Subject: Tracked rescue robot with a sensor mast

Dear colleagues,

Our joint workshop equips the works fire brigades of several chemical parks. After a leak or a collapse we want to send in a machine before people. We need a tracked rescue robot that carries mission equipment and a camera mast, and we would build five a year.

It must carry 150 kg of equipment in four separate packs, which a crew changes by hand without tools. Loaded, it may weigh 550 kg, because of our trailer. It has to pass a 900 mm door and stay within 2.0 m in length and 1.75 m in height, ready to work. Our stairs reach 35 degrees: it must climb them loaded, and hold there when stopped. We want 18 km/h on a road, 100 mm of clearance under the hull when standing loaded, and three hours of mixed work at walking pace.

The mast cameras must look from at least 1.2 m up, 170 degrees to each side, from 45 degrees down to straight up.

It will meet mud, rubble and fire hoses, so battery, drives and control electronics need IP65. We need emergency stops on the machine and by radio. Our stations have chargers for 58 V and 25 A. We drag dead machines out with 1 t bow shackles, and our electricians must be able to change a battery at the station.

We can spend 95,000 euros on each machine without mission sensors, and no more than 5,000 euros on moulds and special tools altogether, since the next batch may differ.

The builder will be a special-vehicle firm with its own machine, sheet-metal and welding shops. It has regular suppliers of castings, forgings, extrusions, moulded and printed plastics, rubber, springs, gears, coatings and circuit boards.

Kind regards,
Head of the joint workshop

# The design

**What the stairs ask of the tracks**

I size everything at the limit of 550 kg, or 5.4 kN. On 35 degree stairs, with a rolling resistance of 0.08, the tracks must pull 5.4 × (0.574 + 0.08 × 0.819) = 3.45 kN, or 1.73 kN each. A turn on the spot with a friction of 0.7 needs about 1.9 kN a side, but only for seconds.

The track lies on the ground over 1,110 mm. Stair edges are about 305 mm apart, so at least three lie under it at any time. Flippers would help at the first step, but 400 mm arms on the front axle would take the machine past 2.0 m. Instead, the front idler sits 253 mm up, and the track rises to it at 51 degrees.

**Two motors in a 434 mm hull**

The tracks are 150 mm wide and 620 mm apart, which leaves 434 mm inside the hull. A suitable motor with brake and encoder is 278 mm long, so two in line across the hull don't fit. They lie lengthwise, side by side, each on a 10:1 right-angle gearbox. That costs some efficiency.

The sprocket has 16 pockets at a pitch of 41.2 mm, so the belt's cords run at a radius of 105 mm.

- Stairs need 1.73 kN × 0.105 m = 182 N m a side. Motor and gearbox give 21 × 10 × 0.95 = 199 N m continuously.
- The turn needs about 200 N m, against a peak of 300. The gearbox is rated for 320.
- At 500 rpm the track runs 0.66 m a turn: 5.5 m/s, or 19.8 km/h.
- Each 25 N m brake holds 250 N m at the sprocket. Standing on the stairs needs 162, and I want 1.5 times that: 1.5 × 162 / 10 = 24.3. An 18 N m brake would hold 180, which is too thin for a machine standing above people.

Peak pull is 300 / 0.105 = 2.9 kN. It acts outside the outer bearing, which sees 2.9 × 63.5 / 51 = 3.6 kN. Two tapered roller bearings in a housing on the hull wall carry it, so the gearbox delivers torque only.

**Keeping the track on over rubble**

A rocking beam for each pair of road wheels would share load well but give the hull no springing. I hang two swing arms on one 25 mm pin, each with its own rubber spring. The spring gives 100 N/mm at 36 mm from the pin and the wheel sits at 75 mm, so the wheel feels 100 × (36/75)² = 23 N/mm. It travels 39 mm between stops. Eight such bogies carry 16 twin wheels.

A stone between belt and wheel must not tear the belt, so the idler recoils by 16 mm. It must stay put when reversing at full torque, though: that pushes it back with 2.9 × (1 + cos 51°) = 4.7 kN. A die spring of 215 N/mm is held 24 mm short by its own screw, so it yields only above 5.2 kN. The track's own tension adds to the push, though, and 0.3 kN of it uses up the margin; beyond that, a stronger spring is needed. This preload doesn't lie on the track.

**A hull that a hose can't fill**

Air cooling through the hull would be simpler, but it lets water in. The hull is welded shut, with gasketed lids, and water cools motors and controllers. At 850 W of loss and 50 W/K the water runs 17 K above the air.

Sides are 8 mm aluminium 5052, belly and deck 5 mm. Steel half as thick would still weigh about 1.5 times as much. Bogies, idlers and return rollers are screwed on from outside into posts and pads welded behind the wall, so none of their screws opens the hull. Only the drives' screws come out inside the hull, and those are sealed.

**Energy for three hours**

At 1.4 m/s, rolling takes 0.6 kW, or 0.75 kW from the battery. Electronics take 24 V × 19 A = 0.46 kW and cooling 0.06 kW. A lithium iron phosphate battery of 51.2 V and 100 Ah holds 5.1 kWh, which gives about four hours. It suits the 58 V chargers and fills in about four hours at 25 A. At 47 kg it belongs low in the middle.

**Packs changed by hand**

The packs stand on a sealed carrier, 600 × 960 mm. Clamps on the packs' sides would be out of reach, since the three front packs stand 3 mm apart. So each pack drops two pins into locks under the carrier's 8 mm deck, where sprung bronze bolts catch them. One knob for each pack draws both bolts by cable. Power and data join through a plug in the floor. The pins are 16 and 14 mm, so a pack seats one way only.

**A mast without a fold**

A telescopic mast adds a drive and seals. A fixed one already puts the cameras at 1.4 m and stays under the height limit. Pan and tilt use the same servo, with 5 N m continuous. A 2 kg pod with its centre 100 mm off the tilt axis would need 2 N m. A 5 kg head 50 mm off the pan axis, on a 35 degree slope, would need 1.4. A ball bearing in each housing supports the neck, together with the servo's own bearing. Two hoses hang outside with slack for the full range.

**Making five a year**

The tooling limit rules out die castings and injection moulds. Plates are laser cut, bent and welded; shafts and housings are turned or milled from bar; mast head and camera housings are printed in nylon. Tyres need one simple two-part mould. Motors, gearboxes, belts, bearings, battery and controllers are bought.

**Wiring and stopping**

Traction current runs in 70 mm² cable through fuse, isolator and contactor on the tail plate. Each lead through the hull's deck or lids has its own gland. Five stop buttons and a radio receiver feed a two-channel relay. It ramps the tracks down, then after 1.2 s cuts torque and brake supply and drops the contactor.

**Assembly and service**

Weld and coat the hull; screw on bogies, idlers and rollers; lower the drives in; fit bearing housings and sprockets; lay on the tracks. Upper body, rear stand, box and mast follow, then battery, carrier and packs. For a battery change, the packs come off, and four latches and four plugs free the carrier. A roof cover then opens a well, through which the battery lid and the battery lift out.

**Check against the brief**

The model still lacks the longer track run that the stairs need, stop buttons and pack computers sealed to IP65, and the plug for your chargers, and I won't release it without them. The stereo camera also lacks its tilt, unless you waive that.

- Payload 150 kg in four packs: the four bays are drawn, their strength isn't shown; the locks, and the 3 mm roof under the carrier's feet, to be worked out and tested.
- Changing packs by hand: the knobs need no tools. At 37.5 kg on average, each pack needs a firm grip at both ends for two people, and the 4 mm notches under the small ones give none, so every pack has two bow handles on its hood. The display leaves no room on its pack's front, so that handle stands on top. To be tested.
- Mass: about 500 kg loaded, a guess only 50 kg under the limit, before the longer track run; to be summed from the pieces and weighed with it.
- Width: met, 780 mm over the box handles for a 900 mm door.
- Length: met as drawn, 1.79 m from scanner shelf to antenna bracket, and about 20 mm more with the mast turned; open with the longer track run that the stairs need. For that, drives and hull tail must move back by at least 725 − 555 = 170 mm while box and mast stay, which puts the tow eyes' end at 1.71 + 0.17 = 1.88 m from the scanner shelf. The drives draw the centre of mass back with them, and its height is a guess, so both must be worked out before the run is fixed.
- Height: met, 1.55 m of 1.75.
- Clearance: not shown against 100 mm. It is 114 mm under the drain plug, about 109 mm at 550 kg if evenly shared; how far the tail sinks under the real centre of mass is to be worked out.
- Stairs and holding: missed in balance. The torque of motors and brakes suffices; grip and, once mended, balance to be tested. With the centre of mass 600 mm up, its line falls 420 mm back, and the last wheel is 555 mm behind the middle. But the last stair edge can lie up to 305 mm ahead of that wheel, and the machine then tips back. The track's flat run must reach more than 420 + 305 = 725 mm behind the centre of mass, which costs length and turning torque, and the machine must come down tail first. Over 1,110 + 170 = 1,280 mm of track, the turn needs about 200 × 1,280 / 1,110 = 231 N m a side, still under the peak of 300.
- Speed: 19.8 km/h by gearing; to be tested.
- Three hours: four by estimate on the level. Three leave 5.1 / 3 − 1.27 = 0.43 kW on average for stairs and turns; to be worked out and tested.
- Mast: met for the pod's two cameras, at 1,405 mm when level, ±170 degrees, 45 down to 90 up. The stereo camera on top only pans, so it misses the tilt: it must move to the pod, unless two tilting cameras are enough for you. Hose slack is only about 20 mm; to be tested.
- IP65: hull and carrier are built for it; to be tested. The box of the rear computer and the mesh radio only sheds rain, the pan servo is open to that box through the mast tube, and the mast head with the hub and the tilt servo has a drain hole. So these five are bought to IP65 themselves. Whether the sealed ones keep to the sizes drawn is to be settled with their makers, and whether they stay cool is to be tested. The five stop buttons have no such rating yet, though their contacts lie in the upper body and the box, which only shed rain; they must be bought with contacts sealed to IP65 too. Packs are ventilated, so their computers need that rating as well.
- Leaks: no explosion protection is in the model. Please say whether it must enter flammable gas; drives, battery and electronics would then need certified types.
- Stops: met by layout, with two buttons at the rear and one each at the front, left and right, so that one is in reach from every side. The radio receiver comes in a set with its hand transmitter, whose range is to be tested.
- Charger: met in voltage and current. The socket stays dead until a plug closes its pilot contact, so each machine needs a matching plug, not yet in the model, that bridges it, for your electricians to fit to the charger's lead.
- Shackles: they fit the 22 mm eyes at the tail; how a slanting pull bends the 8 mm lugs is to be worked out. The nose has none, and needs them if you also drag from there. A dead machine's brakes are closed until 24 V is plugged into a socket on the tail.
- Battery change: met by layout; the battery's 47 kg call for a hoist.
- Cost and tooling: not costed, so 95,000 and 5,000 euros stay open until quotes are in. Welded sheet, printed housings and bought drives serve them, but the belt's pitch must suit a maker's existing mould.

Some weak spots stay open. Paired wheels don't share load, and hard driving lifts the rearmost one, so the track must be set tight. Tyres clear the brackets by less than 2 mm at full bump, so the lower edges of their seats and gussets must be chamfered. The bracket seat has only 5.5 mm between dowel slot and screw hole, whose stress must be calculated. Changing a motor means taking off the upper body.

design.py (build123d, millimetres) builds the pieces and their assembly, and ends with product, the parts list, where each made piece names the folder of its shop programs. Its other words: bodies: what moves as one, the first standing still; joins: how the copies of a body hold; joints: a tree, each at 0 in the pose drawn; stops: copies that meet at the end of a range; couples: gears, screws, belts and cables; rolls: how it runs on the floor; springs: their two ends; cables: drawn only; order: each copy with the way it comes from, and how far; show: about six seconds of the product at work; along: threaded on before the wire is fixed; bends: pressed aside as the other moves; carries: the load of its use; yearly: how many are made in a year; spec: the ratings, loads, sizes and flows of such a product; drives: what moves each axis; tools: tool points with their payload. Part 1 of 7:

FILE: design.py
"""Tracked modular rescue robot: driving base, module carrier, four mission modules and a pan-tilt sensor mast.

x runs across the robot, y along it (the nose is at -y), z up. "Right" is +x.
"""
import functools
import math

from build123d import *


# Threads and screws (ISO 261, ISO 273 medium, ISO 4762, ISO 7380, ISO 4017)
PITCH = {3: 0.5, 4: 0.7, 5: 0.8, 6: 1.0, 8: 1.25, 10: 1.5, 12: 1.75}
CLEAR = {3: 3.4, 4: 4.5, 5: 5.5, 6: 6.6, 8: 9.0, 10: 11.0, 12: 13.5}
CORE = {3: 2.5, 4: 3.3, 5: 4.2, 6: 5.0, 8: 6.8, 10: 8.5, 12: 10.2}
CAP_HEAD = {3: (5.5, 2.5), 4: (7, 3), 5: (8.5, 4), 6: (10, 5), 8: (13, 6), 10: (16, 8), 12: (18, 10)}  # head, key
LOW_HEAD = (13, 5, 5)  # DIN 7984 M8: head, height, key
BUTTON_HEAD = {3: (5.7, 2), 4: (7.6, 2.5), 5: (9.5, 3), 6: (10.5, 4), 8: (14, 5), 10: (17.5, 6)}
FINE_PITCH = 1.5
CLINCH, CLINCH_SHANK = {3: 4.2, 4: 5.4, 5: 6.4, 6: 8.7}, 0.9  # holes for self-clinching nuts
CLINCH_BODY, BLIND_NUT = {3: (6.3, 1.5), 4: (7.9, 2), 5: (8.7, 2), 6: (11, 4)}, {4: (7, 11), 5: (8, 11)}  # diameter, height
RIVET_NUT_D, RIVET_HEAD_D, RIVET_HEAD_T, RIVET_NUT_L, CLOSED_NUT_L = 9, 13, 1.5, 15, 21  # M6 rivet nuts
BONDED_SEAL, HANDLE_SEAL = (10.7, 16, 1.5), (6.7, 11, 1)  # under each M10 or M6 screw that passes a sealed wall
WASHER, DOWEL_L = (8.4, 16, 1.6), 20  # ISO 7089 M8 and ISO 2338
PANEL_THREAD, PANEL_HOLE, PANEL_FLAT = 20, 20.5, 9  # M20 x 1.5 to EN 60423: glands, sockets, antenna feet
SMALL_THREAD, SMALL_HOLE, GLAND_BORE = 12, 12.5, {12: 6.5, 20: 13, 32: 25}  # M12 x 1.5 for thin leads; each gland takes one lead
FACE_CORD, FACE_GROOVE_W, FACE_GROOVE_DEPTH = 2, 2.8, 1.5  # ISO 3601-2 face seals of the carrier
PANEL_REACH, GLAND_H, TAP_DEPTH, POST_THREAD = 12, 26, 14, 20
INSERTS, SPOT_FACE = {4: (5, 8), 5: (6, 10)}, 1  # heat-set inserts: hole and length
CORNER_GAP, HOOD_PLAY = 0.5, 0.1
DRILL_POINT = 140
LEAD_IN = 0.5
SLIP, LOOSE, TIGHT, GRIP = 0.04, 0.2, 0.01, 0.02  # off a shaft, off a wide spigot; on a bearing seat (k6), off its bore (N7)

# Tracks
TRACK_X, TRACK_W = 310, 150
CARCASS = 8
TREAD_H, TREAD_ROOT, TREAD_TIP = 14, 31, 23
TREAD_WAVE, TREAD_BENDS, TREAD_SHOULDER = 4.5, 4, 3  # each bar swings so far to and fro, so many times across the track
LUG_H, LUG_ROOT, LUG_TIP, LUG_W = 14, 18, 10, 66  # drive lugs

# Road wheels and idlers
WHEEL_D, RIM_D, WHEEL_W, WHEEL_GAP = 130, 114, 30, 70
RIM_LIP, RIM_BED_D, TYRE_SHOULDER = 4, 110, 2  # the tyre is vulcanised into the bed between the rim's two lips
WHEEL_Z = TREAD_H + CARCASS + WHEEL_D / 2
DISH_D, DISH_DEPTH, HUB_D = 102, 6, 28
BOSS_D, BOSS_W, SEAL_DISH_D = 60, 68, 80  # the bearings' boss fills the gap of a twin wheel, and its seals lie in the wheels
SPOKE_HOLES, SPOKE_HOLE_D, SPOKE_HOLE_R = 4, 26, 36.5
AXLE_D, AXLE_L, AXLE_TAP = 20, 103, 19
WHEEL_BEARING = (20, 47, 14)  # 6204
HUB_FLOOR, HUB_PLAY = 10, 0.5
AXLE_COLLAR_D, BEARING_SPACER = 25, (41, WHEEL_BEARING[1] - LOOSE, 32)  # between the inner rings and between the outer ones
BEARING_FACE = BEARING_SPACER[2] / 2 + WHEEL_BEARING[2]
V_RING = (45, 55, 7)  # V-45A: seat, outside, fitted width
V_RING_STRETCH, V_RING_PRESS = 1.2, 0.8  # its bore is so much under the seat, and its free lip stands so much further out
CIRCLIP_D, CIRCLIP_T, CIRCLIP_GROOVE = 49.5, 1.75, 1.85  # DIN 472, 47 mm bore

# Bogies: two sprung arms on one pin
BOGIE_PITCH, BOGIE_BASE = 320, 150
BOGIE_Y = [BOGIE_PITCH * (k - 1.5) for k in range(4)]
ARM_DROP, DROOP, BUMP = 8, 5, 25  # the axle lies so far under the pin; degrees from there to each stop
ARM_EYE_D, ARM_T, ARM_LIP_D = 64, 38, 41
KNUCKLE_R, KNUCKLE_LAP, WAIST, WAIST_R = ARM_EYE_D / 2 - ARM_DROP, 25, 7, 9
PIN_D, BUSH_D, BUSH_L, BUSH_FLANGE_D, BUSH_FLANGE_T = 25, 28, 16.5, 35, 1.5  # ISO 3547 flanged bush
THRUST_WASHER = (26, 44, 1.5)  # ISO 6525
FORK_L, FORK_W, FORK_GAP, FORK_EYE_R, FORK_BRIDGE, FORK_BOLTS = 108, 66, 41.5, 22, 62, 20
FORK_DOWEL_D, FORK_DOWELS, FORK_ACCESS_D = 8, [(0, -26), (0, 26)], 14
PIN_WAIST_D, PIN_WAIST_W = 22, 6.4  # the set screw stands in this groove
CHEEK_AT, CHEEK_L, CHEEK_SLOPE = (FORK_W + FORK_GAP) / 4, 76, 45  # each cheek's sloping shoulders are the bump stops
ARM_STOP_X, ARM_STOP_L, ARM_STOP_HOLE = 30, 60, FORK_DOWEL_D - GRIP  # rebound pins pressed across the fork, which the arm meets so far out
BUFFER_D, BUFFER_H, BUFFER_SQUEEZE, BUFFER_X, BUFFER_STUD_L = 30, 50, 5, 36, 8  # squeezed by 500 N under a wheel's share of the weight
BRACKET_Z, BRACKET_REACH, BRACKET_T, BRACKET_SEAT_W, GUSSET_LEAN = 172, 148, 10, 60, 25
BRACKET_H, LOW_BRACKET_H = 125, 45
BRACKET_SCREW_L = 35  # low heads, which the inner tyres pass as they rise
BRACKET_BACK, BRACKET_APRON, BRACKET_BOLT_X, BRACKET_ROWS, STUB_NOTCH_W, DOWEL_SLOT_L = 12, (96, 32), 14, (-16, 32), 38, 10
WALL_DOWEL_D, WALL_SINK_D, WALL_TAP, BLOCK_DOWEL_DEPTH = 10, 15, 17, 14  # all running gear is dowelled and screwed on from outside
HULL_POST = (60, 25)  # a flat bar from belly to deck behind each bogie

# Idlers and tensioners
IDLER_Y, IDLER_Z = -690, 253
TOP_RUN_Z = IDLER_Z + WHEEL_D / 2
TAKE_UP, LET_OFF, RECOIL = 10, 30, 16  # the idler's adjustment forward and back, and its sprung travel
ARM_L, ARM_H, GUIDE_AT = 215, 40, (120, 170)
GUIDE_D, GUIDE_HEAD, GUIDE_SUNK, GUIDE_PLAY, GUIDE_TAP, LINER_T = 16, (32, 4), 5, 0.3, 22, 3
BLOCK_FROM, LINER_TO, BLOCK_H, BLOCK_LUG, BLOCK_LIP = 100, 200, 66, 16, 24
BLOCK_ROWS, BLOCK_BOLT_GAP = (150, 270), 30  # each row is two screws with a dowel between them
ARM_SLOT_W, GUIDE_W = GUIDE_D + 0.5, ARM_H + GUIDE_PLAY
ARM_SLOT = (GUIDE_AT[0] - LET_OFF + (ARM_SLOT_W - GUIDE_D) / 2, GUIDE_AT[1] + TAKE_UP - (ARM_SLOT_W - GUIDE_D) / 2)
SPRING_D, SPRING_BORE, SPRING_FREE, SPRING_FITTED, SPRING_RATE = 50, 25, 178, 154, 215
SPRING_SEAT_D, SPRING_SEAT_T, SEAT_PILOT_D, SEAT_PILOT_L, ADJUSTER_SOCKET, ADJUSTER_L = 48, 8, 25, 12, (12.5, 7), 70
SHOULDER_D, SHOULDER_L, SHOULDER_HEAD, SHOULDER_THREAD, SHOULDER_TAP = 12, 60, (18, 9), 16, 18  # ISO 7379 with an M10 thread
SPRING_SPIGOT_D, SPRING_SPIGOT_L = SPRING_BORE - 0.5, (SPRING_FITTED - RECOIL) / 2
SHOULDER_SEAT = SPRING_SEAT_T + SPRING_SPIGOT_L + RECOIL - SHOULDER_L
SPRING_FROM = ARM_L + SPRING_SEAT_T
SPRING_TO = SPRING_FROM + SPRING_FITTED
BLOCK_TO = SPRING_TO + SPRING_SEAT_T + LET_OFF + BLOCK_LUG

# Return rollers
ROLLER_D, ROLLER_WAIST, ROLLER_BORE, ROLLER_HOLE_D, ROLLER_HOLE_R = 90, 44, 30, 16, 32
ROLLER_Z = TOP_RUN_Z - ROLLER_D / 2
ROLLER_BEARING, ROLLER_INSET, ROLLER_CAP = (17, 35, 10), 3, (11, 34, 3)  # 6003; a DIN 440 washer closes the bore
STUB_COLLAR_D, STUB_PILOT_D, STUB_PILOT_L, STUB_STUD_L = 34, 16, 5, 22

# Track drives; lengths along the shaft count from the hull's outer face
SPROCKET_Y, SPROCKET_D, SPROCKET_TEETH = 700, 202, 16
SPROCKET_Z = TOP_RUN_Z - SPROCKET_D / 2
SPROCKET_TURN = math.pi * (SPROCKET_D + CARCASS)
TRACK_PITCH = SPROCKET_TURN / SPROCKET_TEETH
SPROCKET_FROM, SPROCKET_DRUM, SPROCKET_TO, SPROCKET_HOLLOW = 27, 120, 145, 104
SPROCKET_SPLIT, RING_SPIGOT_D, RING_SPIGOT_L, RING_PCD, RING_SINK_D, RING_SINK, RING_BOLT_SINK = 50, 116, 3, 140, 18, 13, 39
SLEEVE_D = 16  # the hub screws clamp through steel sleeves
GAP_FLANK, GAP_ANGLE, GAP_ROOT_R, GAP_DEPTH, MUD_HOLE_D, MUD_PCD = 17, 15, 8.5, 21, 14, 176
HUB_PLATE_D, HUB_PLATE_T, HUB_PCD = 115, 5, 72
SHAFT_BEARING, SHAFT_SEAL = (40, 68, 19), (50, 72, 8)  # 32008 and DIN 3760
INNER_BEARING_AT, OUTER_BEARING_AT, SEAL_AT, HOUSING_L = 12, 63, 85, 94
SHAFT_END, SHAFT_END_D, SHAFT_THREAD_AT = -68, 35, -3
NUT_SPACER = (SHAFT_BEARING[0] + LOOSE, 48, 5)  # bridges the thread's relief between the lock nut and the inner cone
SHAFT_SEAT_AT, SHAFT_NUT_AT = INNER_BEARING_AT - 1, INNER_BEARING_AT - NUT_SPACER[2]  # the seat begins ahead of the cone
SHAFT_FLANGE_AT, SHAFT_FACE, SHAFT_FLANGE_D, PILOT_D, PILOT_L = 97, 112, 96, 40, 10
KEY_W, KEY_H, KEY_L, KEY_SUNK, KEY_AT = 10, 8, 50, 5, -38  # DIN 6885 A
HOUSING_D, HOUSING_FLANGE_D, HOUSING_FLANGE_T, HOUSING_WAIST = 92, 172, 12, 62
DRIVE_SPIGOT, DRIVE_PILOT_L, DRIVE_PCD, GEARBOX_SCREW_ROOM = 110, 3, 138, (12, 7)  # the gearbox's spigot centres the housing
O_RING_BORE, O_RING_CORD, O_GROOVE_D, O_GROOVE_W, O_GROOVE_DEPTH = 156, 2.5, 155, 3.5, 1.9  # ISO 3601-2
MOTOR_AT, MOTOR_FACE, MOTOR_SQUARE, MOTOR_L, MOTOR_PCD, MOTOR_SHAFT = -143, 110, 130, 200, 145, 24  # IEC 130 servo frame
BRAKE_D, BRAKE_L, GEAR_RATIO = 128, 50, 10  # the motor's screws pass the brake on their way in

# Hull
HULL_X, HULL_FLOOR, HULL_TOP = 225, 120, 367
NOSE_Y, CHIN_Y, TAIL_Y, TAIL_CUT = -735, -555, 795, 55
SIDE_T, BELLY_T, BELLY_R = 8, 5, 8
HULL_IN = HULL_X - SIDE_T
BULKHEAD_Y = (-350, 215)
CABLE_PORT_X, CABLE_PORT_Z, CABLE_PORT = 165, 290, (50, 110)
TOW_EYE_D, TOW_LUG_W, TOW_LUG_L = 22, 56, 130  # for a 1 t bow shackle or a lashing hook
TOW_EYE = (830, 300)  # at the tail
DECK_T, FENDER_FROM, DECK_TO = 5, -527, 800
DECK_Z = HULL_TOP + DECK_T
FENDER_X = TRACK_X + TRACK_W / 2
TRIM_DROP, TRIM_T, TRIM_GRIP, FRONT_FLAP_W = 20, 3, 10, 58
OPENING_X, LID_X, LID_T, LID_LAP, LID_SCREW_X, LID_SCREW_PITCH = 205, 250, 4, 18, 238, 160
GASKET_T = 2  # closed-cell foam; the rivet nuts' heads stop the lid at 25% squeeze
DRAIN_BOSS_D = 24
BATTERY_LID, DRIVE_LID = (-475, 213), (217, DECK_TO)
CONTROLLER_LID, CONTROLLER_LID_Y, CONTROLLER_LAP = (400, 144), 314, 22  # on the drive lid, over the branch fuses; a controller tilts out through it
RAIL_X, RAIL_W, RAIL_H = 150, 40, 15
BATTERY, BATTERY_Y, BATTERY_FOOT_T = (270, 520, 200), -82, 4
BATTERY_BOLTS = [(x, y) for x in (RAIL_X, -RAIL_X) for y in (-220, 220)]

# Bought boxes: across their fixing lugs, along, high
EAR, EAR_T = 18, 3
CONVERTER, SAFETY_RELAY, STOP_RECEIVER, INERTIAL_UNIT = (110, 190, 45), (100, 45, 60), (90, 120, 40), (42, 56, 24)
COMPUTER, NETWORK_SWITCH, MESH_RADIO, MODULE_COMPUTER = (240, 200, 70), (100, 150, 40), (150, 110, 50), (100, 90, 40)
SWITCHGEAR, HEAD_HUB, TERMINAL_BOX, ISOLATOR_L = (66, 60, 50), (26, 36, 45), (53, 200, 100), 50
CHOPPER, COOLER, MAST_JUNCTION = (150, 220, 60), (260, 100, 130), (70, 50, 30)

# Electrics of the base
INVERTER, INVERTER_BOLTS, INVERTER_FOOT, INVERTER_X, INVERTER_Z = (120, 190, 70), (100, 172), 8, 80, 255
BUS_W, BUS_T, BUS_Z, BUS_BOSS, BUS_TAP_X, BUS_LANDING_X, BUS_END = 20, 5, (297, 262), 8, 18, 160, 12  # plus over minus
PALM_W, PALM_T, BARREL_AT, LUG_BARREL = 24, 4.5, 19, (18, 30)  # angled lugs for 70 mm2
BUS_COVER, BUS_COVER_WALL, BUS_BARRIER, BUS_COVER_Z, COVER_SCREWS = (280, 66, 24), 2, 9, sum(BUS_Z) / 2, 72
BRANCH_FUSE, FUSE_FOOT, FUSE_RISE = (24, 30, 14), (12, 2), 33  # the holder stands so far above its screw
RING_TERMINAL = (CLEAR[5], *FUSE_FOOT)
TERMINAL_BOX_Y, SWITCHGEAR_X, POWER_Z, STUD_GAP, RELEASE_Z = -20, 150, 322, 30, 240
LID_UNITS = {"24 V": (CONVERTER, (-120, -170)), "12 V": (CONVERTER, (30, -170)), "inertial": (INERTIAL_UNIT, (0, 70))}  # size and place
DRIVE_UNITS = {"chopper": (CHOPPER, (-100, 500)), "cooler": (COOLER, (0, 710))}  # size and place
BOARD, BOARD_HOLES, BOARD_T, BOARD_HOLE_D, STANDOFF_D, STANDOFF_L = (120, 90), (110, 80), 1.6, 3.2, 4.2, 12
BOARD_PLUGS = [(x, y) for y in (-36, 36) for x in (-40, -20, 0, 20, 40)]  # J1 to J10
CONTROL_BOARD_AT, RELAY_AT = (70, 240), (-70, 290)  # x and z on the front bulkhead, inside the sealed hull
GLAND_ROWS = (-500, -535)  # in the fixed deck, so that no lead is tied to the battery lid
BOARD_GLANDS = {plug: (x, GLAND_ROWS[k % 2]) for k, (plug, x) in enumerate({1: 30, 7: 50, 8: 70, 4: 90, 5: 110, 10: 130}.items())}
RELAY_GLANDS, CHARGE_GLAND = [(x, GLAND_ROWS[k % 2]) for k, x in enumerate((-110, -85, -60, -35))], (-165, GLAND_ROWS[0])
DECK_GLANDS = [*BOARD_GLANDS.values(), *RELAY_GLANDS]
CHOPPER_GLANDS, COOLER_GLANDS, OUTLET_GLANDS = [(36, 410), (0, 410)], [(-38, 635), (-10, 635)], [(12, 560), (44, 585)]  # plus and minus
COOLANT_GLANDS, VENT_AT, DRAIN_AT = [(185, 710), (-185, 710)], (120, 480), (0, 400)
DRIVE_GLANDS = [*CHOPPER_GLANDS, *COOLANT_GLANDS, *OUTLET_GLANDS]

# Upper body
BODY_X, BODY_TOP, BODY_TO, SEAM_Y, NOSE_X = 300, 515, 617, -465, 240
SKIN, BODY_FOOT, FOOT_SCREW = 3, 26, 16
BODY_H = BODY_TOP - DECK_Z
BODY_SCREWS = [(s * (BODY_X + FOOT_SCREW), y) for s in (1, -1) for y in (-370, -60, 250, 560)]
WELL_X, WELL_TO = 272, 388  # the opening under the roof cover, through which lids and battery lift out
ROOF_X, ROOF_FROM, ROOF_TO, ROOF_Z = 292, -560, 396, BODY_TOP + SKIN  # the cover lies under the carrier
ROOF_SCREWS = [(s * (WELL_X + ROOF_X) / 2, y) for s in (1, -1) for y in (-440, -240, -40, 150, 360)]
RECESS, RECESS_DEPTH, HATCH_Y, HATCH_Z = (816, 76), 24, 108, 429
HATCH, HATCH_T, HATCH_LAP = (802, 64), 2, 15
HEADLAMP_X, HEADLAMP_Z, HEADLAMP, HEADLAMP_LENS = 155, 430, 50, 28
NOSE_SOCKET = (208, 415)
NOSE_VENT, NOSE_VENT_Y, NOSE_VENT_Z = (6, 32), -580, 427
SIDE_STOP_Y, CHARGE_Y, SWITCH_Z, FRONT_STOP_Z = -390, -325, 445, 460  # a stop on each side and on the nose; the charge socket is on the left
FEED_X, FEED_Y, FEED_Z = (130, 200, 260), 410, 590  # data, power and network leads behind the carrier
CONDUIT_D, CONDUIT_THREAD, CONDUIT_X, CONDUIT_Y, CONDUIT_Z, CONDUIT_LOOP = 30, 32, 258, 660, 416, (925, 628)
SCANNER, SCANNER_BASE, SCANNER_H, SCANNER_WINDOW, SCANNER_BOLTS = 106, 30, 90, 82, 60
NOSE_SCANNER_Y, NOSE_SCANNER_Z = -792, 311
SHELF_W, SHELF_T, SHELF_H = 118, 6, 24
SHELF_PORT, SHELF_PORT_AT, COWL_W, COWL_H = (24, 8), (11, -11), 144, 48
SHELF_SCREWS = [(x, y) for y in (-108, -82) for x in (-46, 46)]  # down the nose plate

# Carrier
CARRIER_W, CARRIER_L, CARRIER_Y, CARRIER_Z, TUB_H, SEAT_T = 600, 960, -220, 532, 182, 8
SEAT_Z = CARRIER_Z + TUB_H + SEAT_T
FEET = [(s * 258, y) for s in (1, -1) for y in (-530, -140, 190)]  # unevenly spaced, so that the carrier seats one way only
FOOT_HOLE, FOOT_SLOT_L, FREE_FOOT_HOLE = 25, 29, 28  # the rear pair locates it, in a hole and a slot
SEAT_GAP, SEAT_GASKET_W, SEAT_GASKET_T = 4, 10, 6  # 25 to 42% squeeze on a rim that is 0.5 mm off
PILLAR_SEAL, LOCK_SEAL = 10, 44  # bores of the O-rings
TUB_VENT_AT, EARTH_SCREW_AT = (-35, 685), (-250, 670)
FOOT_D, FOOT_SPIGOT, FOOT_FLOOR, FOOT_SINK_D, PILLAR_D = 40, 24, 8, 15, 20
HANDLE_SPAN, HANDLE_OUT, HANDLE_D, HANDLE_Y, HANDLE_Z = 200, 38, 14, 350, 620
LATCH_Y, LATCH_Z, KEEPER_Z, LATCH_SCREWS, KEEPER_HOOK = (-435, 30), 560, 494, 30, 12
FRONT_SOCKETS = [(205, 605), (205, 665), (260, 665), (260, 605)]
SIDE_SOCKETS = [(-490, 672), (-335, 672), (75, 672)]
SOCKET_H, PLUG_L = 14, 34
COUPLINGS = {"Charge": 22, "Power": 20, "Sensor": 18, "Signal": 16, "Release": 14, "Network": 12}  # each duty has its own thread
SIDE_CAMERA_AT, SIDE_CAMERA_DIP, SIDE_CAMERA_D, SIDE_CAMERA_L = (345, -183, 617), 8, 58, 200
MOUNT_SEAT, MOUNT_TOP, MOUNT_L, MOUNT_SCREW_Z, MOUNT_SCREWS, CAMERA_SCREWS = 31, 80, 112, 44, 62, 36
TUB_UNITS = {"computer": (COMPUTER, (-80, -330)), "switch": (NETWORK_SWITCH, (150, -330))}  # size and place
OUTLET_BOARD_AT = (120, 40)

# Modules: width, length, middle, locating pins
GRID, MODULE_TOP, TUBE, TUBE_WALL, HOOD_T = 201, 940, 30, 2, 2
SMALL, LARGE = (198, 300), (600, 478)
FRONT_ROW_Y, REAR_ROW_Y = -550, 21
MODULES = [(SMALL, (k * GRID, FRONT_ROW_Y)) for k in (-1, 0, 1)] + [(LARGE, (0, REAR_ROW_Y))]
MODULE_NAMES = ("radio", "sensor", "display", "navigation")
MODULE_PINS = {SMALL: [(0, -95), (0, 95)], LARGE: [(-GRID, 0), (GRID, 0)]}
MASTER_PIN_D, SLOT_PIN_D = 16, 14  # unequal, so that a module seats one way only
PIN_BODY_D, PIN_LAND, PIN_NOSE_D, PIN_NOSE_L, PIN_NECK_D, PIN_GROOVE = 24, 2, 13, 32, 7, (-23.3, -16.3)
PIN_TIP_D, PIN_TIP_ANGLE = 5.5, 30  # the tip's cone pushes the lock's bolt back
BAY_PLUG_AT, MODULE_COMPUTER_AT = (0, 46), (0, -24)
HOOD_H = MODULE_TOP - SEAT_Z - TUBE
MODULE_HANDLE_SPAN, MODULE_HANDLE_Z, TOP_HANDLE_Y = 140, 165, -120  # the display module has its front handle on top
PRY_NOTCH = (58, 4)  # under the front and the back of a small module
TAB_W, TAB_H, TAB_SCREW_Z, SMALL_TABS, LARGE_TABS = 30, 30, 19, (-72, 72), (-212, -66, 66, 212)
FAN, FAN_BODY, FAN_SCREWS, FAN_Z, GUARD_T = 70, 60, 58, 38, 4
SMALL_SIDE_FAN_Y, LARGE_SIDE_FAN_Y = 108, -141
LOUVRE, LOUVRE_AT = (40, 86), (-30, 46)
DISPLAY, DISPLAY_Z = (174, 82), 126
AIR_SLOTS = (120, 130, 140, 150)
WHIP_H = 152
COMPASS_Y, COMPASS_BOLTS, COMPASS_SEAM = 140, (110, 70), 60
COMPASS_BASE = [(0, 200, 130), (36, 230, 150), (54, 600, 196), (COMPASS_SEAM, 676, 212)]  # height, length, width
COMPASS_DOME = [(COMPASS_SEAM, 686, 220), (76, 684, 218), (92, 674, 209), (105, 654, 191), (115, 624, 165), (121, 588, 135), (124, 552, 104)]

# Module locks; z counts down from the seat's underside, x from the pin's axis along the bolt
LOCK_W, LOCK_END, LOCK_H, LOCK_FLOOR, LOCK_SPIGOT_D, LOCK_SLOT, LOCK_SCREW_GAP, LOCK_TAP = 54, 44, 30, 26, 24, 3, 36, 10
BOLT_Z, BOLT_TIP, BOLT_D, BOLT_PLAY, BOLT_TRAVEL = 12, 3.7, 6, 0.1, 3.5
BOLT_COLLAR_D, BOLT_COLLAR, BOLT_STEM_D, BOLT_SEAL, BOLT_GROOVE_W = 9, (12, 18), 5, (6.5, 1.5), 2
SEAL_LEAD_D, SEAL_LEAD_ANGLE = 10, 30  # the cone that leads the bolt's O-ring into its bore
LOCK_SPRING = (0.8, 6.3, 23, 16)  # DIN 2098: wire, mean diameter, free and fitted length; 12 N fitted
LOCK_CAP_AT, LOCK_CAP_HEAD, LOCK_CAP_FLATS, LOCK_CAP_RELIEF, LOCK_CAP_TAP = BOLT_COLLAR[1] + LOCK_SPRING[3], (16, 8), 13, (9.4, 3), 13  # M12
WIRE_D, WIRE_GRIP, WIRE_HOLE_D, SHEATH_D, SHEATH_GRIP = 1.5, 10, 2, 4, 6  # Bowden cable
RELEASE_KNOB_Y, RELEASE_KNOB_Z = (-380, -320, -260, -200), 668  # on the left side
KNOB_D, KNOB_NECK, KNOB_ROD_D, KNOB_ROD_END, KNOB_TAIL = 28, 16, 8, 24, 40

# Instrument cluster, from the middle of the second module's top
CLUSTER_W, CLUSTER_BASE, CLUSTER_BASE_T, SENSOR_PLATE, SENSOR_PLATE_T = 128, (-14, 92), 5, (-58, 92), 6  # the plates reach from, to
RISER, RISER_H, RISER_X, RISER_Y, RISER_TAP = (30, 90), 145, 46, 42, 24
RISER_CROSS_Y, THERMAL_Z, THERMAL, THERMAL_Y, THERMAL_LENS_D = -15, 92, (62, 90, 68), 0, 44
RADAR, RADAR_Y, RADAR_FOOT, RADAR_SEAM, RADAR_FINS, RADAR_SCREWS = (112, 50, 146), -43, (64, 36, 28), 118, 7, 40
FRONT_CAMERA, FRONT_CAMERA_Y, FRONT_LENS, FRONT_LENS_Z, FRONT_CAMERA_FOOT_Y = (62, 90, 76), -8, (48, 16), 44, 20
TOWER_W, TOWER_H, TOWER_LEG_Y, TOWER_BROW, TOWER_TOP_Y = 68, 145, 39, (-56, 78, 94), -34  # the brow: its front, its underside and its top
TOWER_WINDOW, TOWER_WINDOW_AT = (76, 28), (38, 104)
TOWER_WALL, TOWER_FLOOR, TOWER_SCREW_X, TOWER_FOOT_ROWS, TOWER_TOP_ROWS, TOWER_BORE_D = 4, 14, 22, (51, 80), (54, 78), 12
OUTRIGGER_Z, OUTRIGGER_T, OUTRIGGER_W = 112, 6, 40
LIDAR_AT, LIDAR_D, LIDAR_FOOT, LIDAR_H = (-102, -23), 66, 8, 86
DETECTOR, DETECTOR_X, DETECTOR_Z, DETECTOR_INLET_D, DETECTOR_INLETS = (44, 28, 88), -100, 166, 18, 56
INTERFACE_BOX, INTERFACE_AT = (40, 48, 28), (66, 46)
CLUSTER_GLANDS = [(24 * k, 122) for k in range(-3, 4)]
SENSOR_SCREWS, TOP_SCANNER_Y, BALL_CAMERA_D, BALL_CAMERA_Y, BALL_CAMERA_DROP = 36, -10, 44, -48, 28

# Rear stand and equipment box
STAND_X, STAND_Y, PROFILE, BEARER_T, POST_TAP = 268, 562, (45, 90), 6, 30
PLATFORM_Z, PLATFORM_T, PLATFORM_FROM, PLATFORM_SHOULDER, PLATFORM_TO = 763, 10, 424, 700, 792
WEB_W, WEB_Y, WEB_FLANGE, WEB_SCREWS = 486, 520, 34, (-180, 0, 180)
BOX_X, BOX_FROM, BOX_TO, BOX_TOP = 345, 430, 880, 995
BOX_Z = PLATFORM_Z + PLATFORM_T
BOX_BROW, BOX_HEEL = (100, 45), 35  # the bevels of its top
BOX_SCREW_X, BOX_BOLTS = (-260, 0, 260), [(s * 150, y) for s in (1, -1) for y in (470, 605)]
BOX_HANDLE, PORT_AT, PORT, PORT_SCREWS = (685, 878), (655, 926), (84, 62), 70
BOX_FRAME_W, BOX_FRAME_X = 24, BOX_X - SKIN - RIVET_HEAD_T  # a frame at each end of the hood takes the side's screws
BOX_SIDE_SCREWS = [*[(y, BOX_FRAME_W / 2) for y in (490, 655, 820)], *[(y, BOX_TOP - BOX_Z - BOX_FRAME_W / 2) for y in (550, 685, 820)],
                   *[(y, z) for y in (BOX_FROM + BOX_FRAME_W / 2, BOX_TO - BOX_FRAME_W / 2) for z in (70, 160)]]
BOX_UNITS = {"computer": (COMPUTER, (-196, 735)), "radio": (MESH_RADIO, (20, 615)), "receiver": (STOP_RECEIVER, (150, 715)),
             "junction": (MAST_JUNCTION, (-70, 490))}  # size and place
STOP_X, RESET_X, STOP_Z, STOP_THREAD = 200, 100, 890, 22  # IEC 60947-5-1
NETWORK_GLAND, TRAY_GLANDS, STOP_WHIP_AT = (205, 480), [(205, 830), (178, 830)], (-320, 852)
ANGLE_W, ANGLE_T, ANGLE_LEGS, ANGLE_HOLE, ANGLE_SCREWS = 90, 6, (60, 60), (25, 37), [(-32, 34), (-8, 34)]
ANTENNA_X, ANTENNA_Z, ANTENNA_H, ANTENNA_D, ANTENNA_TIP = 345, 900, 310, 25, 22
BEACON_X, BEACON_Y, BEACON_D, BEACON_BASE, BEACON_H = 300, 830, 68, 36, 88

# Mast
MAST_Y, MAST_D, MAST_WALL, MAST_FOOT, MAST_FOOT_T, MAST_BOLTS = 730, 50, 3, 104, 8, 80
PAN_Z, BALL_D, BALL_CUT, BALL_SPLIT, BALL_PILOT, BALL_PCD, MAST_SPIGOT_L = 1136, 120, 50, -2, 80, 96, 36
MAST_PORT_Z, MAST_PORT_D, BOWL_BORE, BOWL_DEPTH, CAP_SINK_D, CAP_SINK_Z, SERVO_TAP = 110, 16, 24, 38, 8, 8, 9
MAST_SPIGOT_D = MAST_D - 2 * MAST_WALL - 0.3
TILT_Z, PAN_RANGE, TILT_RANGE = 1360, (-170, 170), (-45, 90)
SERVO_D, SERVO_L, SERVO_FLANGE_D, SERVO_FLANGE_T, SERVO_PCD = 58, 34, 76, 6, 67
SERVO_NOSE_D, SERVO_NOSE, SERVO_FACE, OUTPUT_D, OUTPUT_PCD, OUTPUT_PILOT = 54, 22, 26, 44, 24, 14
NECK_BEARING, NECK_SEAL, NECK_BEARING_AT = (40, 52, 7), (42, 52, 4), 33  # 6808 and a narrow SD lip seal
STOP_RING_D, STOP_LUG_D, STOP_RING_T, STOP_PIN_D, STOP_PIN_R, STOP_SPOT_D, STOP_FLAT_L = 43, 53, 4, 4, 22.5, 8, 16
NECK_AT, STOP_PIN_Z = SERVO_FACE + STOP_RING_T, SERVO_FACE + STOP_RING_T / 2
COLUMN_D, NECK_FLANGE_AT, NECK_L, NECK_SPIGOT_D, NECK_SPIGOT_L, NECK_BORE, NECK_FLOOR = 64, 24, 30, 52, 26, 34, 6
HEAD_Z = PAN_Z + NECK_AT + NECK_L
HEAD_ROWS = [(0, 64, 64, 31, 0), (30, 64, 64, 31, 0), (60, 65, 66, 29, 0), (90, 70, 76, 24, 2), (120, 76, 90, 20, 5), (150, 78, 94, 19, 6),
             (180, 78, 94, 19, 6), (205, 76, 90, 19, 5), (230, 70, 80, 19, 3), (250, 60, 68, 18, 0)]  # height, across, along, corner, shift
TILT_SEAT_X, BARREL_D, BARREL_BORE, BARREL_TO, END_CAP_T, END_CAP_SPIGOT = 12, 86, 78, 168, 14, 16
COWL_ROWS, COWL_WALL = [(10, 70, -92, 74, 22), (45, 74, -72, 73, 24), (85, 74, -60, 72, 24), (118, 72, -54, 70, 24), (134, 64, -50, 62, 24)], 4  # x, along, under, over, corner
END_CAP_D, END_CAP_TAP, HUB_SPACER, HUB_SOCKET_L = BARREL_BORE - 0.3, 14, (5.3, 10, 25), 6
SPOTLIGHT_AT, SPOTLIGHT_D, SPOTLIGHT_L = (48, -54, 126), 42, 12
POD_L, POD_FRONT, POD_BACK, POD_TOP, POD_WALL, LENS_X, LENS_Z = 80, -45, 40, 68, 8, (-22, -58), 45
POD_SCREWS = [(-25, POD_TOP - POD_WALL / 2), (20, POD_TOP - POD_WALL / 2), (0, (POD_WALL - COLUMN_D) / 2)]
KEEL_ROWS, KEEL_WALL = [(-12, 78, 83, 12, -40), (-45, 76, 80, 16, -39), (-80, 68, 70, 18, -35), (-108, 54, 52, 18, -29)], 4  # height, across, along, corner, shift
STALK_H, STALK_FOOT, STALK_FOOT_T, STALK_SCREWS = 60, (58, 64), 6, 50
STALK_ROWS = [(STALK_FOOT_T, 56, 38, 14, 0), (30, 50, 33, 12, 6), (STALK_H, 50, 31, 10, 15)]
STALK_BORE, STALK_BORE_X, STEREO_LEAD, STALK_PLUG_L = 10, 3, 3, 12  # a slit grommet seals the camera's lead in this bore
STALK_GASKET, STALK_RECESS, HEAD_WINDOW = (40, 3), 2, 30
WEEP_D, POCKET_DRAINS, POCKET_FLOOR = 4, (48, 76), STALK_H + 4.5
NECK_PLUG = (40, 2, 8)  # its flange, its thickness and its depth
STEREO, STEREO_X, STEREO_SCREWS = (90, 25, 30), 40, 45
HOSE_FEET, HOSE_TURNS, ELBOW_H, ELBOW_REACH = [(205, 730), (-75, 670)], (270, -45), 20, 22

UP, DOWN, RIGHT, LEFT, FRONT, BACK = (0, 0, 1), (0, 0, -1), (1, 0, 0), (-1, 0, 0), (0, -1, 0), (0, 1, 0)
ON = (Align.CENTER, Align.CENTER, Align.MIN)
UNDER = (Align.CENTER, Align.CENTER, Align.MAX)
SIDES = (1, -1)
FLIP = Rot(180, 0, 0)
SOLE = Plane((0, 0, 0), LEFT, DOWN)


# ---------------------------------------------------------------- patterns and features

def level(z):
    return Plane.XY.offset(z)


def ring(pcd, count, start=0):
    turns = [math.radians(start + 360 * k / count) for k in range(count)]
    return [(pcd / 2 * math.cos(a), pcd / 2 * math.sin(a)) for a in turns]


def corners(w, h, at=(0, 0)):
    return [(at[0] + i * w / 2, at[1] + j * h / 2) for i, j in ((-1, -1), (1, -1), (1, 1), (-1, 1))]


def pair(w, at=(0, 0)):
    return [(at[0] + s * w / 2, at[1]) for s in SIDES]


def column(h, at=(0, 0)):
    return [(at[0], at[1] + s * h / 2) for s in SIDES]


def spread(first, last, count):
    return [first + (last - first) * k / (count - 1) for k in range(count)]


def mirrored(points):
    """A closed outline from its +x half."""
    return [*points, *[(-x, y) for x, y in reversed(points)]]


def outline(points, plane=Plane.XY, r=0):
    area = sum(a[0] * b[1] - b[0] * a[1] for a, b in zip(points, [*points[1:], points[0]]))
    with BuildSketch(plane) as sketch:
        Polygon(*(points if area > 0 else points[::-1]), align=None)
        if r:
            fillet(sketch.vertices(), r)
    return sketch.sketch


def turned(points, mode=Mode.ADD, plane=Plane.XY):
    """Revolves a half section, given as (diameter, z), about the plane's normal."""
    section = Plane(plane.origin, plane.x_dir, -plane.y_dir)
    revolve(outline([(d / 2, z) for d, z in points], section), Axis(plane.origin, plane.z_dir), mode=mode)


def sleeve(inner, outer, z0, z1, mode=Mode.ADD, plane=Plane.XY):
    turned([(inner, z0), (outer, z0), (outer, z1), (inner, z1)], mode, plane)


def holes(plane, points, d, depth):
    with Locations(plane), Locations(*points):
        Cylinder(d / 2, depth, align=UNDER, mode=Mode.SUBTRACT)


def bosses(plane, points, d, height):
    with Locations(plane), Locations(*points):
        Cylinder(d / 2, height, align=ON)


def core_depth(m, depth):
    """A blind thread is drilled three pitches deeper than it is tapped."""
    return depth + 3 * PITCH[m]


def drill_tip(d):
    return d / 2 / math.tan(math.radians(DRILL_POINT / 2))


def blind_taps(plane, points, m, depth):
    floor = core_depth(m, depth)
    for x, y in points:
        turned([(0, 0), (m, 0), (m, -depth), (CORE[m], -depth), (CORE[m], -floor), (0, -floor - drill_tip(CORE[m]))],
               Mode.SUBTRACT, Plane(plane.from_local_coords((x, y, 0)), plane.x_dir, plane.z_dir))


def dowel_holes(plane, points, d, depth):
    """Blind, and reamed 2 mm past the dowel."""
    for x, y in points:
        turned([(0, 0), (d, 0), (d, -depth - 2), (0, -depth - 2 - drill_tip(d))],
               Mode.SUBTRACT, Plane(plane.from_local_coords((x, y, 0)), plane.x_dir, plane.z_dir))


def insert_holes(plane, points, m):
    d, length = INSERTS[m]
    holes(plane, points, d, length + 2)


def window(plane, at, w, h, r, depth):
    extrude(outline(corners(w, h, at), plane, r), -depth, mode=Mode.SUBTRACT)


def flange(plane, a, b, t, length, angle=90, r=None):
    """Bends a flange off the edge a-b of a sheet that lies under the plane and left of that edge.

    A positive angle folds toward the plane's normal; length is the flat beyond the bend.
    Returns the flange's plane and its free edge, ready for the next bend.
    """
    r = r or bend_radius(t)
    a, b = (plane.from_local_coords((*p, 0)) for p in (a, b))
    middle, along, w = (a + b) / 2, (a - b).normalized(), (a - b).length
    axis = Axis(middle + plane.z_dir * (r if angle > 0 else -r - t), along if angle > 0 else -along)
    revolve(outline(corners(w, t, (0, -t / 2)), Plane(middle, along, along.cross(plane.z_dir))), axis, abs(angle))
    turn = Axis((0, 0, 0), axis.direction)
    leaf = Plane(axis.position + (middle - axis.position).rotate(turn, abs(angle)), along, plane.z_dir.rotate(turn, abs(angle)))
    extrude(outline(corners(w, length, (0, length / 2)), leaf), -t)
    return leaf, (w / 2, length), (-w / 2, length)


def bend_radius(t):
    return t if t < 3 else t + 1


def setback(t, angle=90, r=None):
    """From the outer corner of a bend to where the flat begins."""
    return ((r or bend_radius(t)) + t) * math.tan(math.radians(abs(angle) / 2))


def wall(plane, a, b, t, length, past_a, past_b):
    """A square flange that reaches past the ends of its bend to close a corner, with a relief there."""
    along = (Vector(b) - Vector(a)).normalized()
    cut_a, cut_b = (t if past else 0 for past in (past_a, past_b))
    start, end = Vector(a) + along * cut_a, Vector(b) - along * cut_b
    leaf, (half, _), _ = flange(plane, (start.X, start.Y), (end.X, end.Y), t, t)
    right, left = half + cut_a + past_a, -half - cut_b - past_b
    extrude(outline([(left, t), (right, t), (right, length), (left, length)], leaf), -t)
    return leaf, (right, length), (left, length)


def pan(plane, w, l, h, t):
    """A sheet with four walls folded toward the plane's normal, w x l x h outside."""
    back = setback(t)
    floor = corners(w - 2 * back, l - 2 * back)
    extrude(outline(floor, plane), -t)
    for k, past in enumerate([back, back - t - CORNER_GAP] * 2):
        wall(plane, floor[k], floor[(k + 1) % 4], t, h - back, past, past)


def ceiling(z):
    """A face that looks down; its x runs to the left."""
    return Plane((0, 0, z), LEFT, DOWN)


def front_face(y):
    """An upright face that looks forward; its coordinates are x and z."""
    return Plane((0, y, 0), RIGHT, FRONT)


def side_face(x):
    """An upright face that looks to the right; its coordinates are y and z."""
    return Plane((x, 0, 0), BACK, RIGHT)


# ---------------------------------------------------------------- standard parts

def hex_socket(z, key, depth):
    extrude(outline(ring(key / math.cos(math.pi / 6), 6), level(z)), -depth, mode=Mode.SUBTRACT)


def shank(m, length):
    tip = min(0.12 * m, 0.6)
    return [(0, -length), (m - 2 * tip, -length), (m, tip - length), (m, 0)]


@functools.cache
def make_cap_screw(m, length):
    head, key = CAP_HEAD[m]
    with BuildPart() as screw:
        turned([*shank(m, length), (head, 0), (head, m), (0, m)])
        hex_socket(m, key, 0.55 * m)
    return screw.part


def make_low_screw(length):
    head, height, key = LOW_HEAD
    with BuildPart() as screw:
        turned([*shank(8, length), (head, 0), (head, height), (0, height)])
        hex_socket(height, key, 0.75 * height)
    return screw.part


@functools.cache
def make_button_screw(m, length):
    head, key = BUTTON_HEAD[m]
    with BuildPart() as screw:
        turned([*shank(m, length), (head, 0), (0.92 * head, 0.22 * m), (0.45 * head, 0.55 * m), (0, 0.55 * m)])
        hex_socket(0.55 * m, key, 0.33 * m)
    return screw.part


@functools.cache
def make_hex_bolt(m, length, flats, head):
    with BuildPart() as bolt:
        with BuildSketch():
            RegularPolygon(flats / 2, 6, major_radius=False)
        extrude(amount=head)
        turned([*shank(m, length), (0, 0)])
    return bolt.part


@functools.cache
def make_set_screw(m, length):
    with BuildPart() as screw:
        turned([*shank(m, length), (0, 0)])
        hex_socket(0, m / 2, 0.65 * m)
    return screw.part


@functools.cache
def make_dowel(d, length=DOWEL_L):
    with BuildPart() as dowel:
        Cylinder(d / 2, length, align=ON)
        chamfer(dowel.edges().filter_by(GeomType.CIRCLE), d / 10)
    return dowel.part


def make_clinch_nut(m, blind=False):
    """Its body stands on z = 0; a blind one is closed and keeps water out."""
    d, height = (BLIND_NUT if blind else CLINCH_BODY)[m]
    with BuildPart() as nut:
        Cylinder(d / 2, height, align=ON)
        Cylinder(CLINCH[m] / 2, CLINCH_SHANK, align=UNDER)
        sleeve(0, m, -CLINCH_SHANK, height - 2 * blind, Mode.SUBTRACT)
    return nut.part


def make_rivet_nut(length):
    with BuildPart() as nut:
        Cylinder(RIVET_HEAD_D / 2, RIVET_HEAD_T, align=ON)
        Cylinder(RIVET_NUT_D / 2, length, align=UNDER)
        sleeve(0, 6, -RIVET_NUT_L - 3, RIVET_HEAD_T, Mode.SUBTRACT)
    return nut.part


def make_blind_standoff():
    with BuildPart() as standoff:
        Cylinder(STANDOFF_D / 2, STANDOFF_L, align=ON)
        holes(level(STANDOFF_L), [(0, 0)], 3, STANDOFF_L - 4)
    return standoff.part


def make_insert(m):
    d, length = INSERTS[m]
    with BuildPart() as insert:
        sleeve(m, d, -length, 0)
    return insert.part

@functools.cache
def make_nut(m, flats, height):
    with BuildPart() as nut:
        with BuildSketch():
            RegularPolygon(flats / 2, 6, major_radius=False)
            Circle(m / 2, mode=Mode.SUBTRACT)
        extrude(amount=height)
    return nut.part


@functools.cache
def make_ring(inner, outer, width):
    """A washer, a spacer or one ring of a bearing."""
    with BuildPart() as part:
        sleeve(inner, outer, 0, width)
    return part.part


def race(bearing):
    return bearing[0] + 0.32 * (bearing[1] - bearing[0])


def make_inner_ring(bearing):
    return make_ring(bearing[0], race(bearing), bearing[2])


def make_outer_ring(bearing):
    return make_ring(race(bearing) + 0.1, bearing[1], bearing[2])


@functools.cache
def make_lip_seal(size):
    bore, outer, width = size
    with BuildPart() as seal:
        turned([(outer - 3, 0), (outer, 0), (outer, width), (bore, width), (bore + 2, width / 2), (bore, 1), (bore + 3, 1),
                (bore + 4, width - 1.5), (outer - 3, width - 1.5)])
    return seal.part


# ---------------------------------------------------------------- hull

NOSE_SLOPE = math.degrees(math.atan2(HULL_TOP - HULL_FLOOR, CHIN_Y - NOSE_Y))
FLOOR_Z, LID_Z = HULL_FLOOR + BELLY_T, DECK_Z + RIVET_HEAD_T + LID_T
BRACKET_DOWELS, BLOCK_DOWELS = [(0, y) for y in BRACKET_ROWS], [(x, 0) for x in BLOCK_ROWS]
BRACKET_BOLTS = [p for dowel in BRACKET_DOWELS for p in pair(2 * BRACKET_BOLT_X, dowel)]
BLOCK_BOLTS = [p for dowel in BLOCK_DOWELS for p in column(BLOCK_BOLT_GAP, dowel)]
GEARBOX_BOLTS = ring(DRIVE_PCD, 2, 90)


def on_hull_side(of_bracket, of_block):
    return [(y + u, BRACKET_Z + v) for y in BOGIE_Y for u, v in of_bracket] + [(IDLER_Y + u, IDLER_Z + v) for u, v in of_block]


def make_hull_side():
    """Drawn flat: x along the robot, y up. A lug at the tail takes tow ropes and lashings."""
    face = level(SIDE_T)
    with BuildPart() as side:
        with BuildSketch():
            Polygon((NOSE_Y, HULL_TOP), (CHIN_Y, HULL_FLOOR), (TAIL_Y - TAIL_CUT, HULL_FLOOR), (TAIL_Y, HULL_FLOOR + TAIL_CUT),
                    (TAIL_Y, HULL_TOP), align=None)
            with Locations((TOW_EYE[0] - TOW_LUG_L / 2, TOW_EYE[1])):
                SlotCenterToCenter(TOW_LUG_L, TOW_LUG_W)
        extrude(amount=SIDE_T)
        holes(face, [TOW_EYE], TOW_EYE_D, SIDE_T)
        holes(face, [(SPROCKET_Y, SPROCKET_Z)], DRIVE_SPIGOT + 0.5, SIDE_T)
        for bolts, m in ((ring(DRIVE_PCD, 6), 10), (GEARBOX_BOLTS, 6)):
            holes(face, [(SPROCKET_Y + u, SPROCKET_Z + v) for u, v in bolts], CLEAR[m], SIDE_T)
        holes(face, on_hull_side(BRACKET_BOLTS, BLOCK_BOLTS), CLEAR[8], SIDE_T)
        holes(face, on_hull_side(BRACKET_DOWELS, BLOCK_DOWELS), WALL_DOWEL_D, SIDE_T)
        holes(face, [(y, ROLLER_Z) for y in BOGIE_Y[1:3]], STUB_PILOT_D, SIDE_T)
    return side.part


def make_bogie_post(roller=False):
    """Takes a bracket's moment to belly and deck; z = 0 lies on the hull side, y counts from the bracket's seat."""
    w, t = HULL_POST
    with BuildPart() as post:
        extrude(outline(mirrored([(w / 2, FLOOR_Z - BRACKET_Z), (w / 2, HULL_TOP - BRACKET_Z)])), -t)
        blind_taps(level(0), BRACKET_BOLTS, 8, WALL_TAP)
        if roller:
            blind_taps(level(0), [(0, ROLLER_Z - BRACKET_Z)], 10, WALL_TAP)
    return post.part


def make_roller_post():
    return make_bogie_post(roller=True)


def make_tensioner_pad():
    w, t = HULL_POST
    with BuildPart() as pad:
        Box(w, w, t, align=UNDER)
        blind_taps(level(0), column(BLOCK_BOLT_GAP), 8, WALL_TAP)
    return pad.part


def nose_plate():
    """The outer face of the sloping nose, from its top edge: x across, y up the slope."""
    slope = math.radians(NOSE_SLOPE)
    return Plane((0, NOSE_Y, HULL_TOP - HULL_FLOOR), RIGHT, (0, -math.sin(slope), -math.cos(slope)))


def make_belly():
    """Nose, floor and tail in one plate, between the hull sides."""
    chin, heel = setback(BELLY_T, NOSE_SLOPE, BELLY_R), setback(BELLY_T, 45, BELLY_R)
    front, rear, floor = CHIN_Y + chin, TAIL_Y - TAIL_CUT - heel, level(BELLY_T)
    nose = math.hypot(CHIN_Y - NOSE_Y, HULL_TOP - HULL_FLOOR) - chin - BELLY_T / math.tan(math.radians(NOSE_SLOPE))
    with BuildPart() as belly:
        extrude(outline(mirrored([(HULL_IN, front), (HULL_IN, rear)])), BELLY_T)
        flange(floor, (-HULL_IN, front), (HULL_IN, front), BELLY_T, nose, NOSE_SLOPE, BELLY_R)
        cut = flange(floor, (HULL_IN, rear), (-HULL_IN, rear), BELLY_T, TAIL_CUT * math.sqrt(2) - 2 * heel, 45, BELLY_R)
        flange(*cut, BELLY_T, HULL_TOP - HULL_FLOOR - TAIL_CUT - heel, 45, BELLY_R)
        holes(nose_plate(), SHELF_SCREWS, CLINCH[5], BELLY_T)
        holes(floor, [DRAIN_AT], DRAIN_BOSS_D + LOOSE, BELLY_T)
        tail = front_face(TAIL_Y - BELLY_T)  # fuse, isolator, contactor and brake release
        holes(tail, [(x, POWER_Z - HULL_FLOOR) for x in (-SWITCHGEAR_X, 0)], CONDUIT_THREAD + 0.5, BELLY_T)
        holes(tail, ears(SWITCHGEAR, (SWITCHGEAR_X, POWER_Z - HULL_FLOOR)), CLINCH[5], BELLY_T)
        holes(tail, [(0, RELEASE_Z - HULL_FLOOR)], PANEL_HOLE, BELLY_T)
    return belly.part


def make_drain_boss():
    return make_ring(12, DRAIN_BOSS_D, PANEL_REACH)  # M12


def make_bulkhead():
    height, floor, mouse = HULL_TOP - HULL_FLOOR - BELLY_T, HULL_FLOOR + BELLY_T, 12
    with BuildPart() as bulkhead:
        extrude(outline(mirrored([(HULL_IN - mouse, 0), (HULL_IN, mouse), (HULL_IN, height - mouse), (HULL_IN - mouse, height)])), BELLY_T)
        for s in SIDES:
            window(level(BELLY_T), (s * CABLE_PORT_X, CABLE_PORT_Z - floor), *CABLE_PORT, 15, BELLY_T)
        holes(level(BELLY_T), [p for s in SIDES for p in corners(*INVERTER_BOLTS, (s * INVERTER_X, INVERTER_Z - floor))], CLINCH[6], BELLY_T)
        holes(level(BELLY_T), [(x, z - floor) for x, z in ears(SAFETY_RELAY, RELAY_AT)], CLINCH[5], BELLY_T)
        holes(level(BELLY_T), [(x, z - floor) for x, z in corners(*BOARD_HOLES, CONTROL_BOARD_AT)], STANDOFF_D, BELLY_T)
    return bulkhead.part


def make_battery_rail():
    with BuildPart() as rail:
        Box(RAIL_W, BATTERY[1], RAIL_H, align=ON)
        holes(level(RAIL_H), [(0, y) for _, y in BATTERY_BOLTS[:2]], 8, RAIL_H)
    return rail.part


def side_screws(span):
    first, last = span[0] + 30, span[1] - 30
    return [(s * LID_SCREW_X, y) for s in SIDES for y in spread(first, last, round((last - first) / LID_SCREW_PITCH) + 1)]


def end_screws(span):
    return corners(LID_SCREW_PITCH, span[1] - span[0] - 2 * LID_LAP, (0, sum(span) / 2))


def lid_screws(span):
    return side_screws(span) + end_screws(span)


def lid_opening(plane, span, depth):
    with BuildSketch(plane) as opening:
        with Locations((0, sum(span) / 2)):
            RectangleRounded(2 * OPENING_X, span[1] - span[0] - 2 * LID_LAP, 6)
        with Locations(*end_screws(span)):
            Circle(LID_X - LID_SCREW_X, mode=Mode.SUBTRACT)
    extrude(opening.sketch, -depth, mode=Mode.SUBTRACT)


def make_deck():
    """The hull's top and both fenders."""
    flare = (BODY_X - NOSE_X) * (FENDER_FROM - NOSE_Y) / (SEAM_Y - NOSE_Y)
    with BuildPart() as deck:
        extrude(outline(mirrored([(NOSE_X + BODY_FOOT, NOSE_Y), (NOSE_X + BODY_FOOT + flare, FENDER_FROM), (FENDER_X, FENDER_FROM),
                                  (FENDER_X, DECK_TO)]), r=5), DECK_T)
        for span in (BATTERY_LID, DRIVE_LID):
            lid_opening(level(DECK_T), span, DECK_T)
            holes(level(DECK_T), lid_screws(span), RIVET_NUT_D, DECK_T)
        holes(level(DECK_T), BODY_SCREWS + nose_screws(), CLINCH[6], DECK_T)
        holes(level(DECK_T), DECK_GLANDS, SMALL_HOLE, DECK_T)
        holes(level(DECK_T), [CHARGE_GLAND], PANEL_HOLE, DECK_T)
    return deck.part


def lid_blank(span, t, hole=CLEAR[6]):
    extrude(outline(mirrored([(LID_X, span[0]), (LID_X, span[1])]), r=10), t)
    holes(level(t), lid_screws(span), hole, t)


def make_battery_gasket(span=BATTERY_LID):
    with BuildPart() as gasket:
        lid_blank(span, GASKET_T, RIVET_HEAD_D + LOOSE)
        lid_opening(level(GASKET_T), span, GASKET_T)
    return gasket.part


def make_drive_gasket():
    return make_battery_gasket(DRIVE_LID)


def make_battery_lid():
    """Closes the battery bay and carries the sealed converters, whose leads unplug."""
    top = level(LID_T)
    with BuildPart() as lid:
        lid_blank(BATTERY_LID, LID_T)
        holes(top, [p for unit in LID_UNITS.values() for p in ears(*unit)], CLINCH[5], LID_T)
    return lid.part


def controller_screws():
    w, l = (size - CONTROLLER_LAP for size in CONTROLLER_LID)
    return [p for x in spread(-w / 2, w / 2, 3) for p in column(l, (x, CONTROLLER_LID_Y))]


def controller_opening(t):
    window(level(t), (0, CONTROLLER_LID_Y), *[size - 2 * CONTROLLER_LAP for size in CONTROLLER_LID], 6, t)


def make_drive_lid():
    top = level(LID_T)
    with BuildPart() as lid:
        lid_blank(DRIVE_LID, LID_T)
        controller_opening(LID_T)
        holes(top, controller_screws(), RIVET_NUT_D, LID_T)
        holes(top, DRIVE_GLANDS + [VENT_AT], PANEL_HOLE, LID_T)
        holes(top, COOLER_GLANDS, SMALL_HOLE, LID_T)
        holes(top, [p for unit in DRIVE_UNITS.values() for p in ears(*unit)], CLINCH[5], LID_T)
    return lid.part


def make_controller_lid(t=LID_T, hole=CLEAR[6]):
    with BuildPart() as lid:
        extrude(outline(corners(*CONTROLLER_LID, (0, CONTROLLER_LID_Y)), r=10), t)
        holes(level(t), controller_screws(), hole, t)
    return lid.part


def make_controller_gasket():
    blank = make_controller_lid(GASKET_T, RIVET_HEAD_D + LOOSE)
    with BuildPart() as gasket:
        add(blank)
        controller_opening(GASKET_T)
    return gasket.part


def trim_section():
    """A skirt that is bonded under the fender's edge: x outward, y up from the fender's underside."""
    return [(-TRIM_GRIP, 0), (-TRIM_GRIP, -TRIM_T), (-TRIM_T, -TRIM_T), (-TRIM_T, -TRIM_DROP), (0, -TRIM_DROP), (0, 0)]


def make_side_skirt(length=DECK_TO - FENDER_FROM - 10):
    with BuildPart() as skirt:
        extrude(outline(trim_section()), length / 2, both=True)
    return skirt.part


def make_mud_flap():
    return make_side_skirt(TRACK_W - 2 * TRIM_GRIP - 2)


def make_front_flap():
    return make_side_skirt(FRONT_FLAP_W)


# ---------------------------------------------------------------- running gear

def track_loop(offset):
    """The track's run, so far outside its inner face; it starts behind the sprocket."""
    wheels = [(Vector(SPROCKET_Y, SPROCKET_Z), SPROCKET_D / 2 + offset), (Vector(IDLER_Y, IDLER_Z), WHEEL_D / 2 + offset),
              *[(Vector(s * (BOGIE_Y[0] - BOGIE_BASE / 2), WHEEL_Z), WHEEL_D / 2 + offset) for s in SIDES]]
    normals = []
    for (a, ra), (b, rb) in zip(wheels, wheels[1:] + wheels[:1]):
        normals.append(math.degrees(math.atan2((b - a).Y, (b - a).X) - math.acos((ra - rb) / (b - a).length)))
    with BuildLine() as loop:
        arcs = [CenterArc(c, r, start, (end - start) % 360) for (c, r), start, end in zip(wheels + wheels[:1], [0] + normals, normals + [0])]
        for a, b in zip(arcs, arcs[1:]):
            Line(a @ 1, b @ 0)
    return loop.wire()
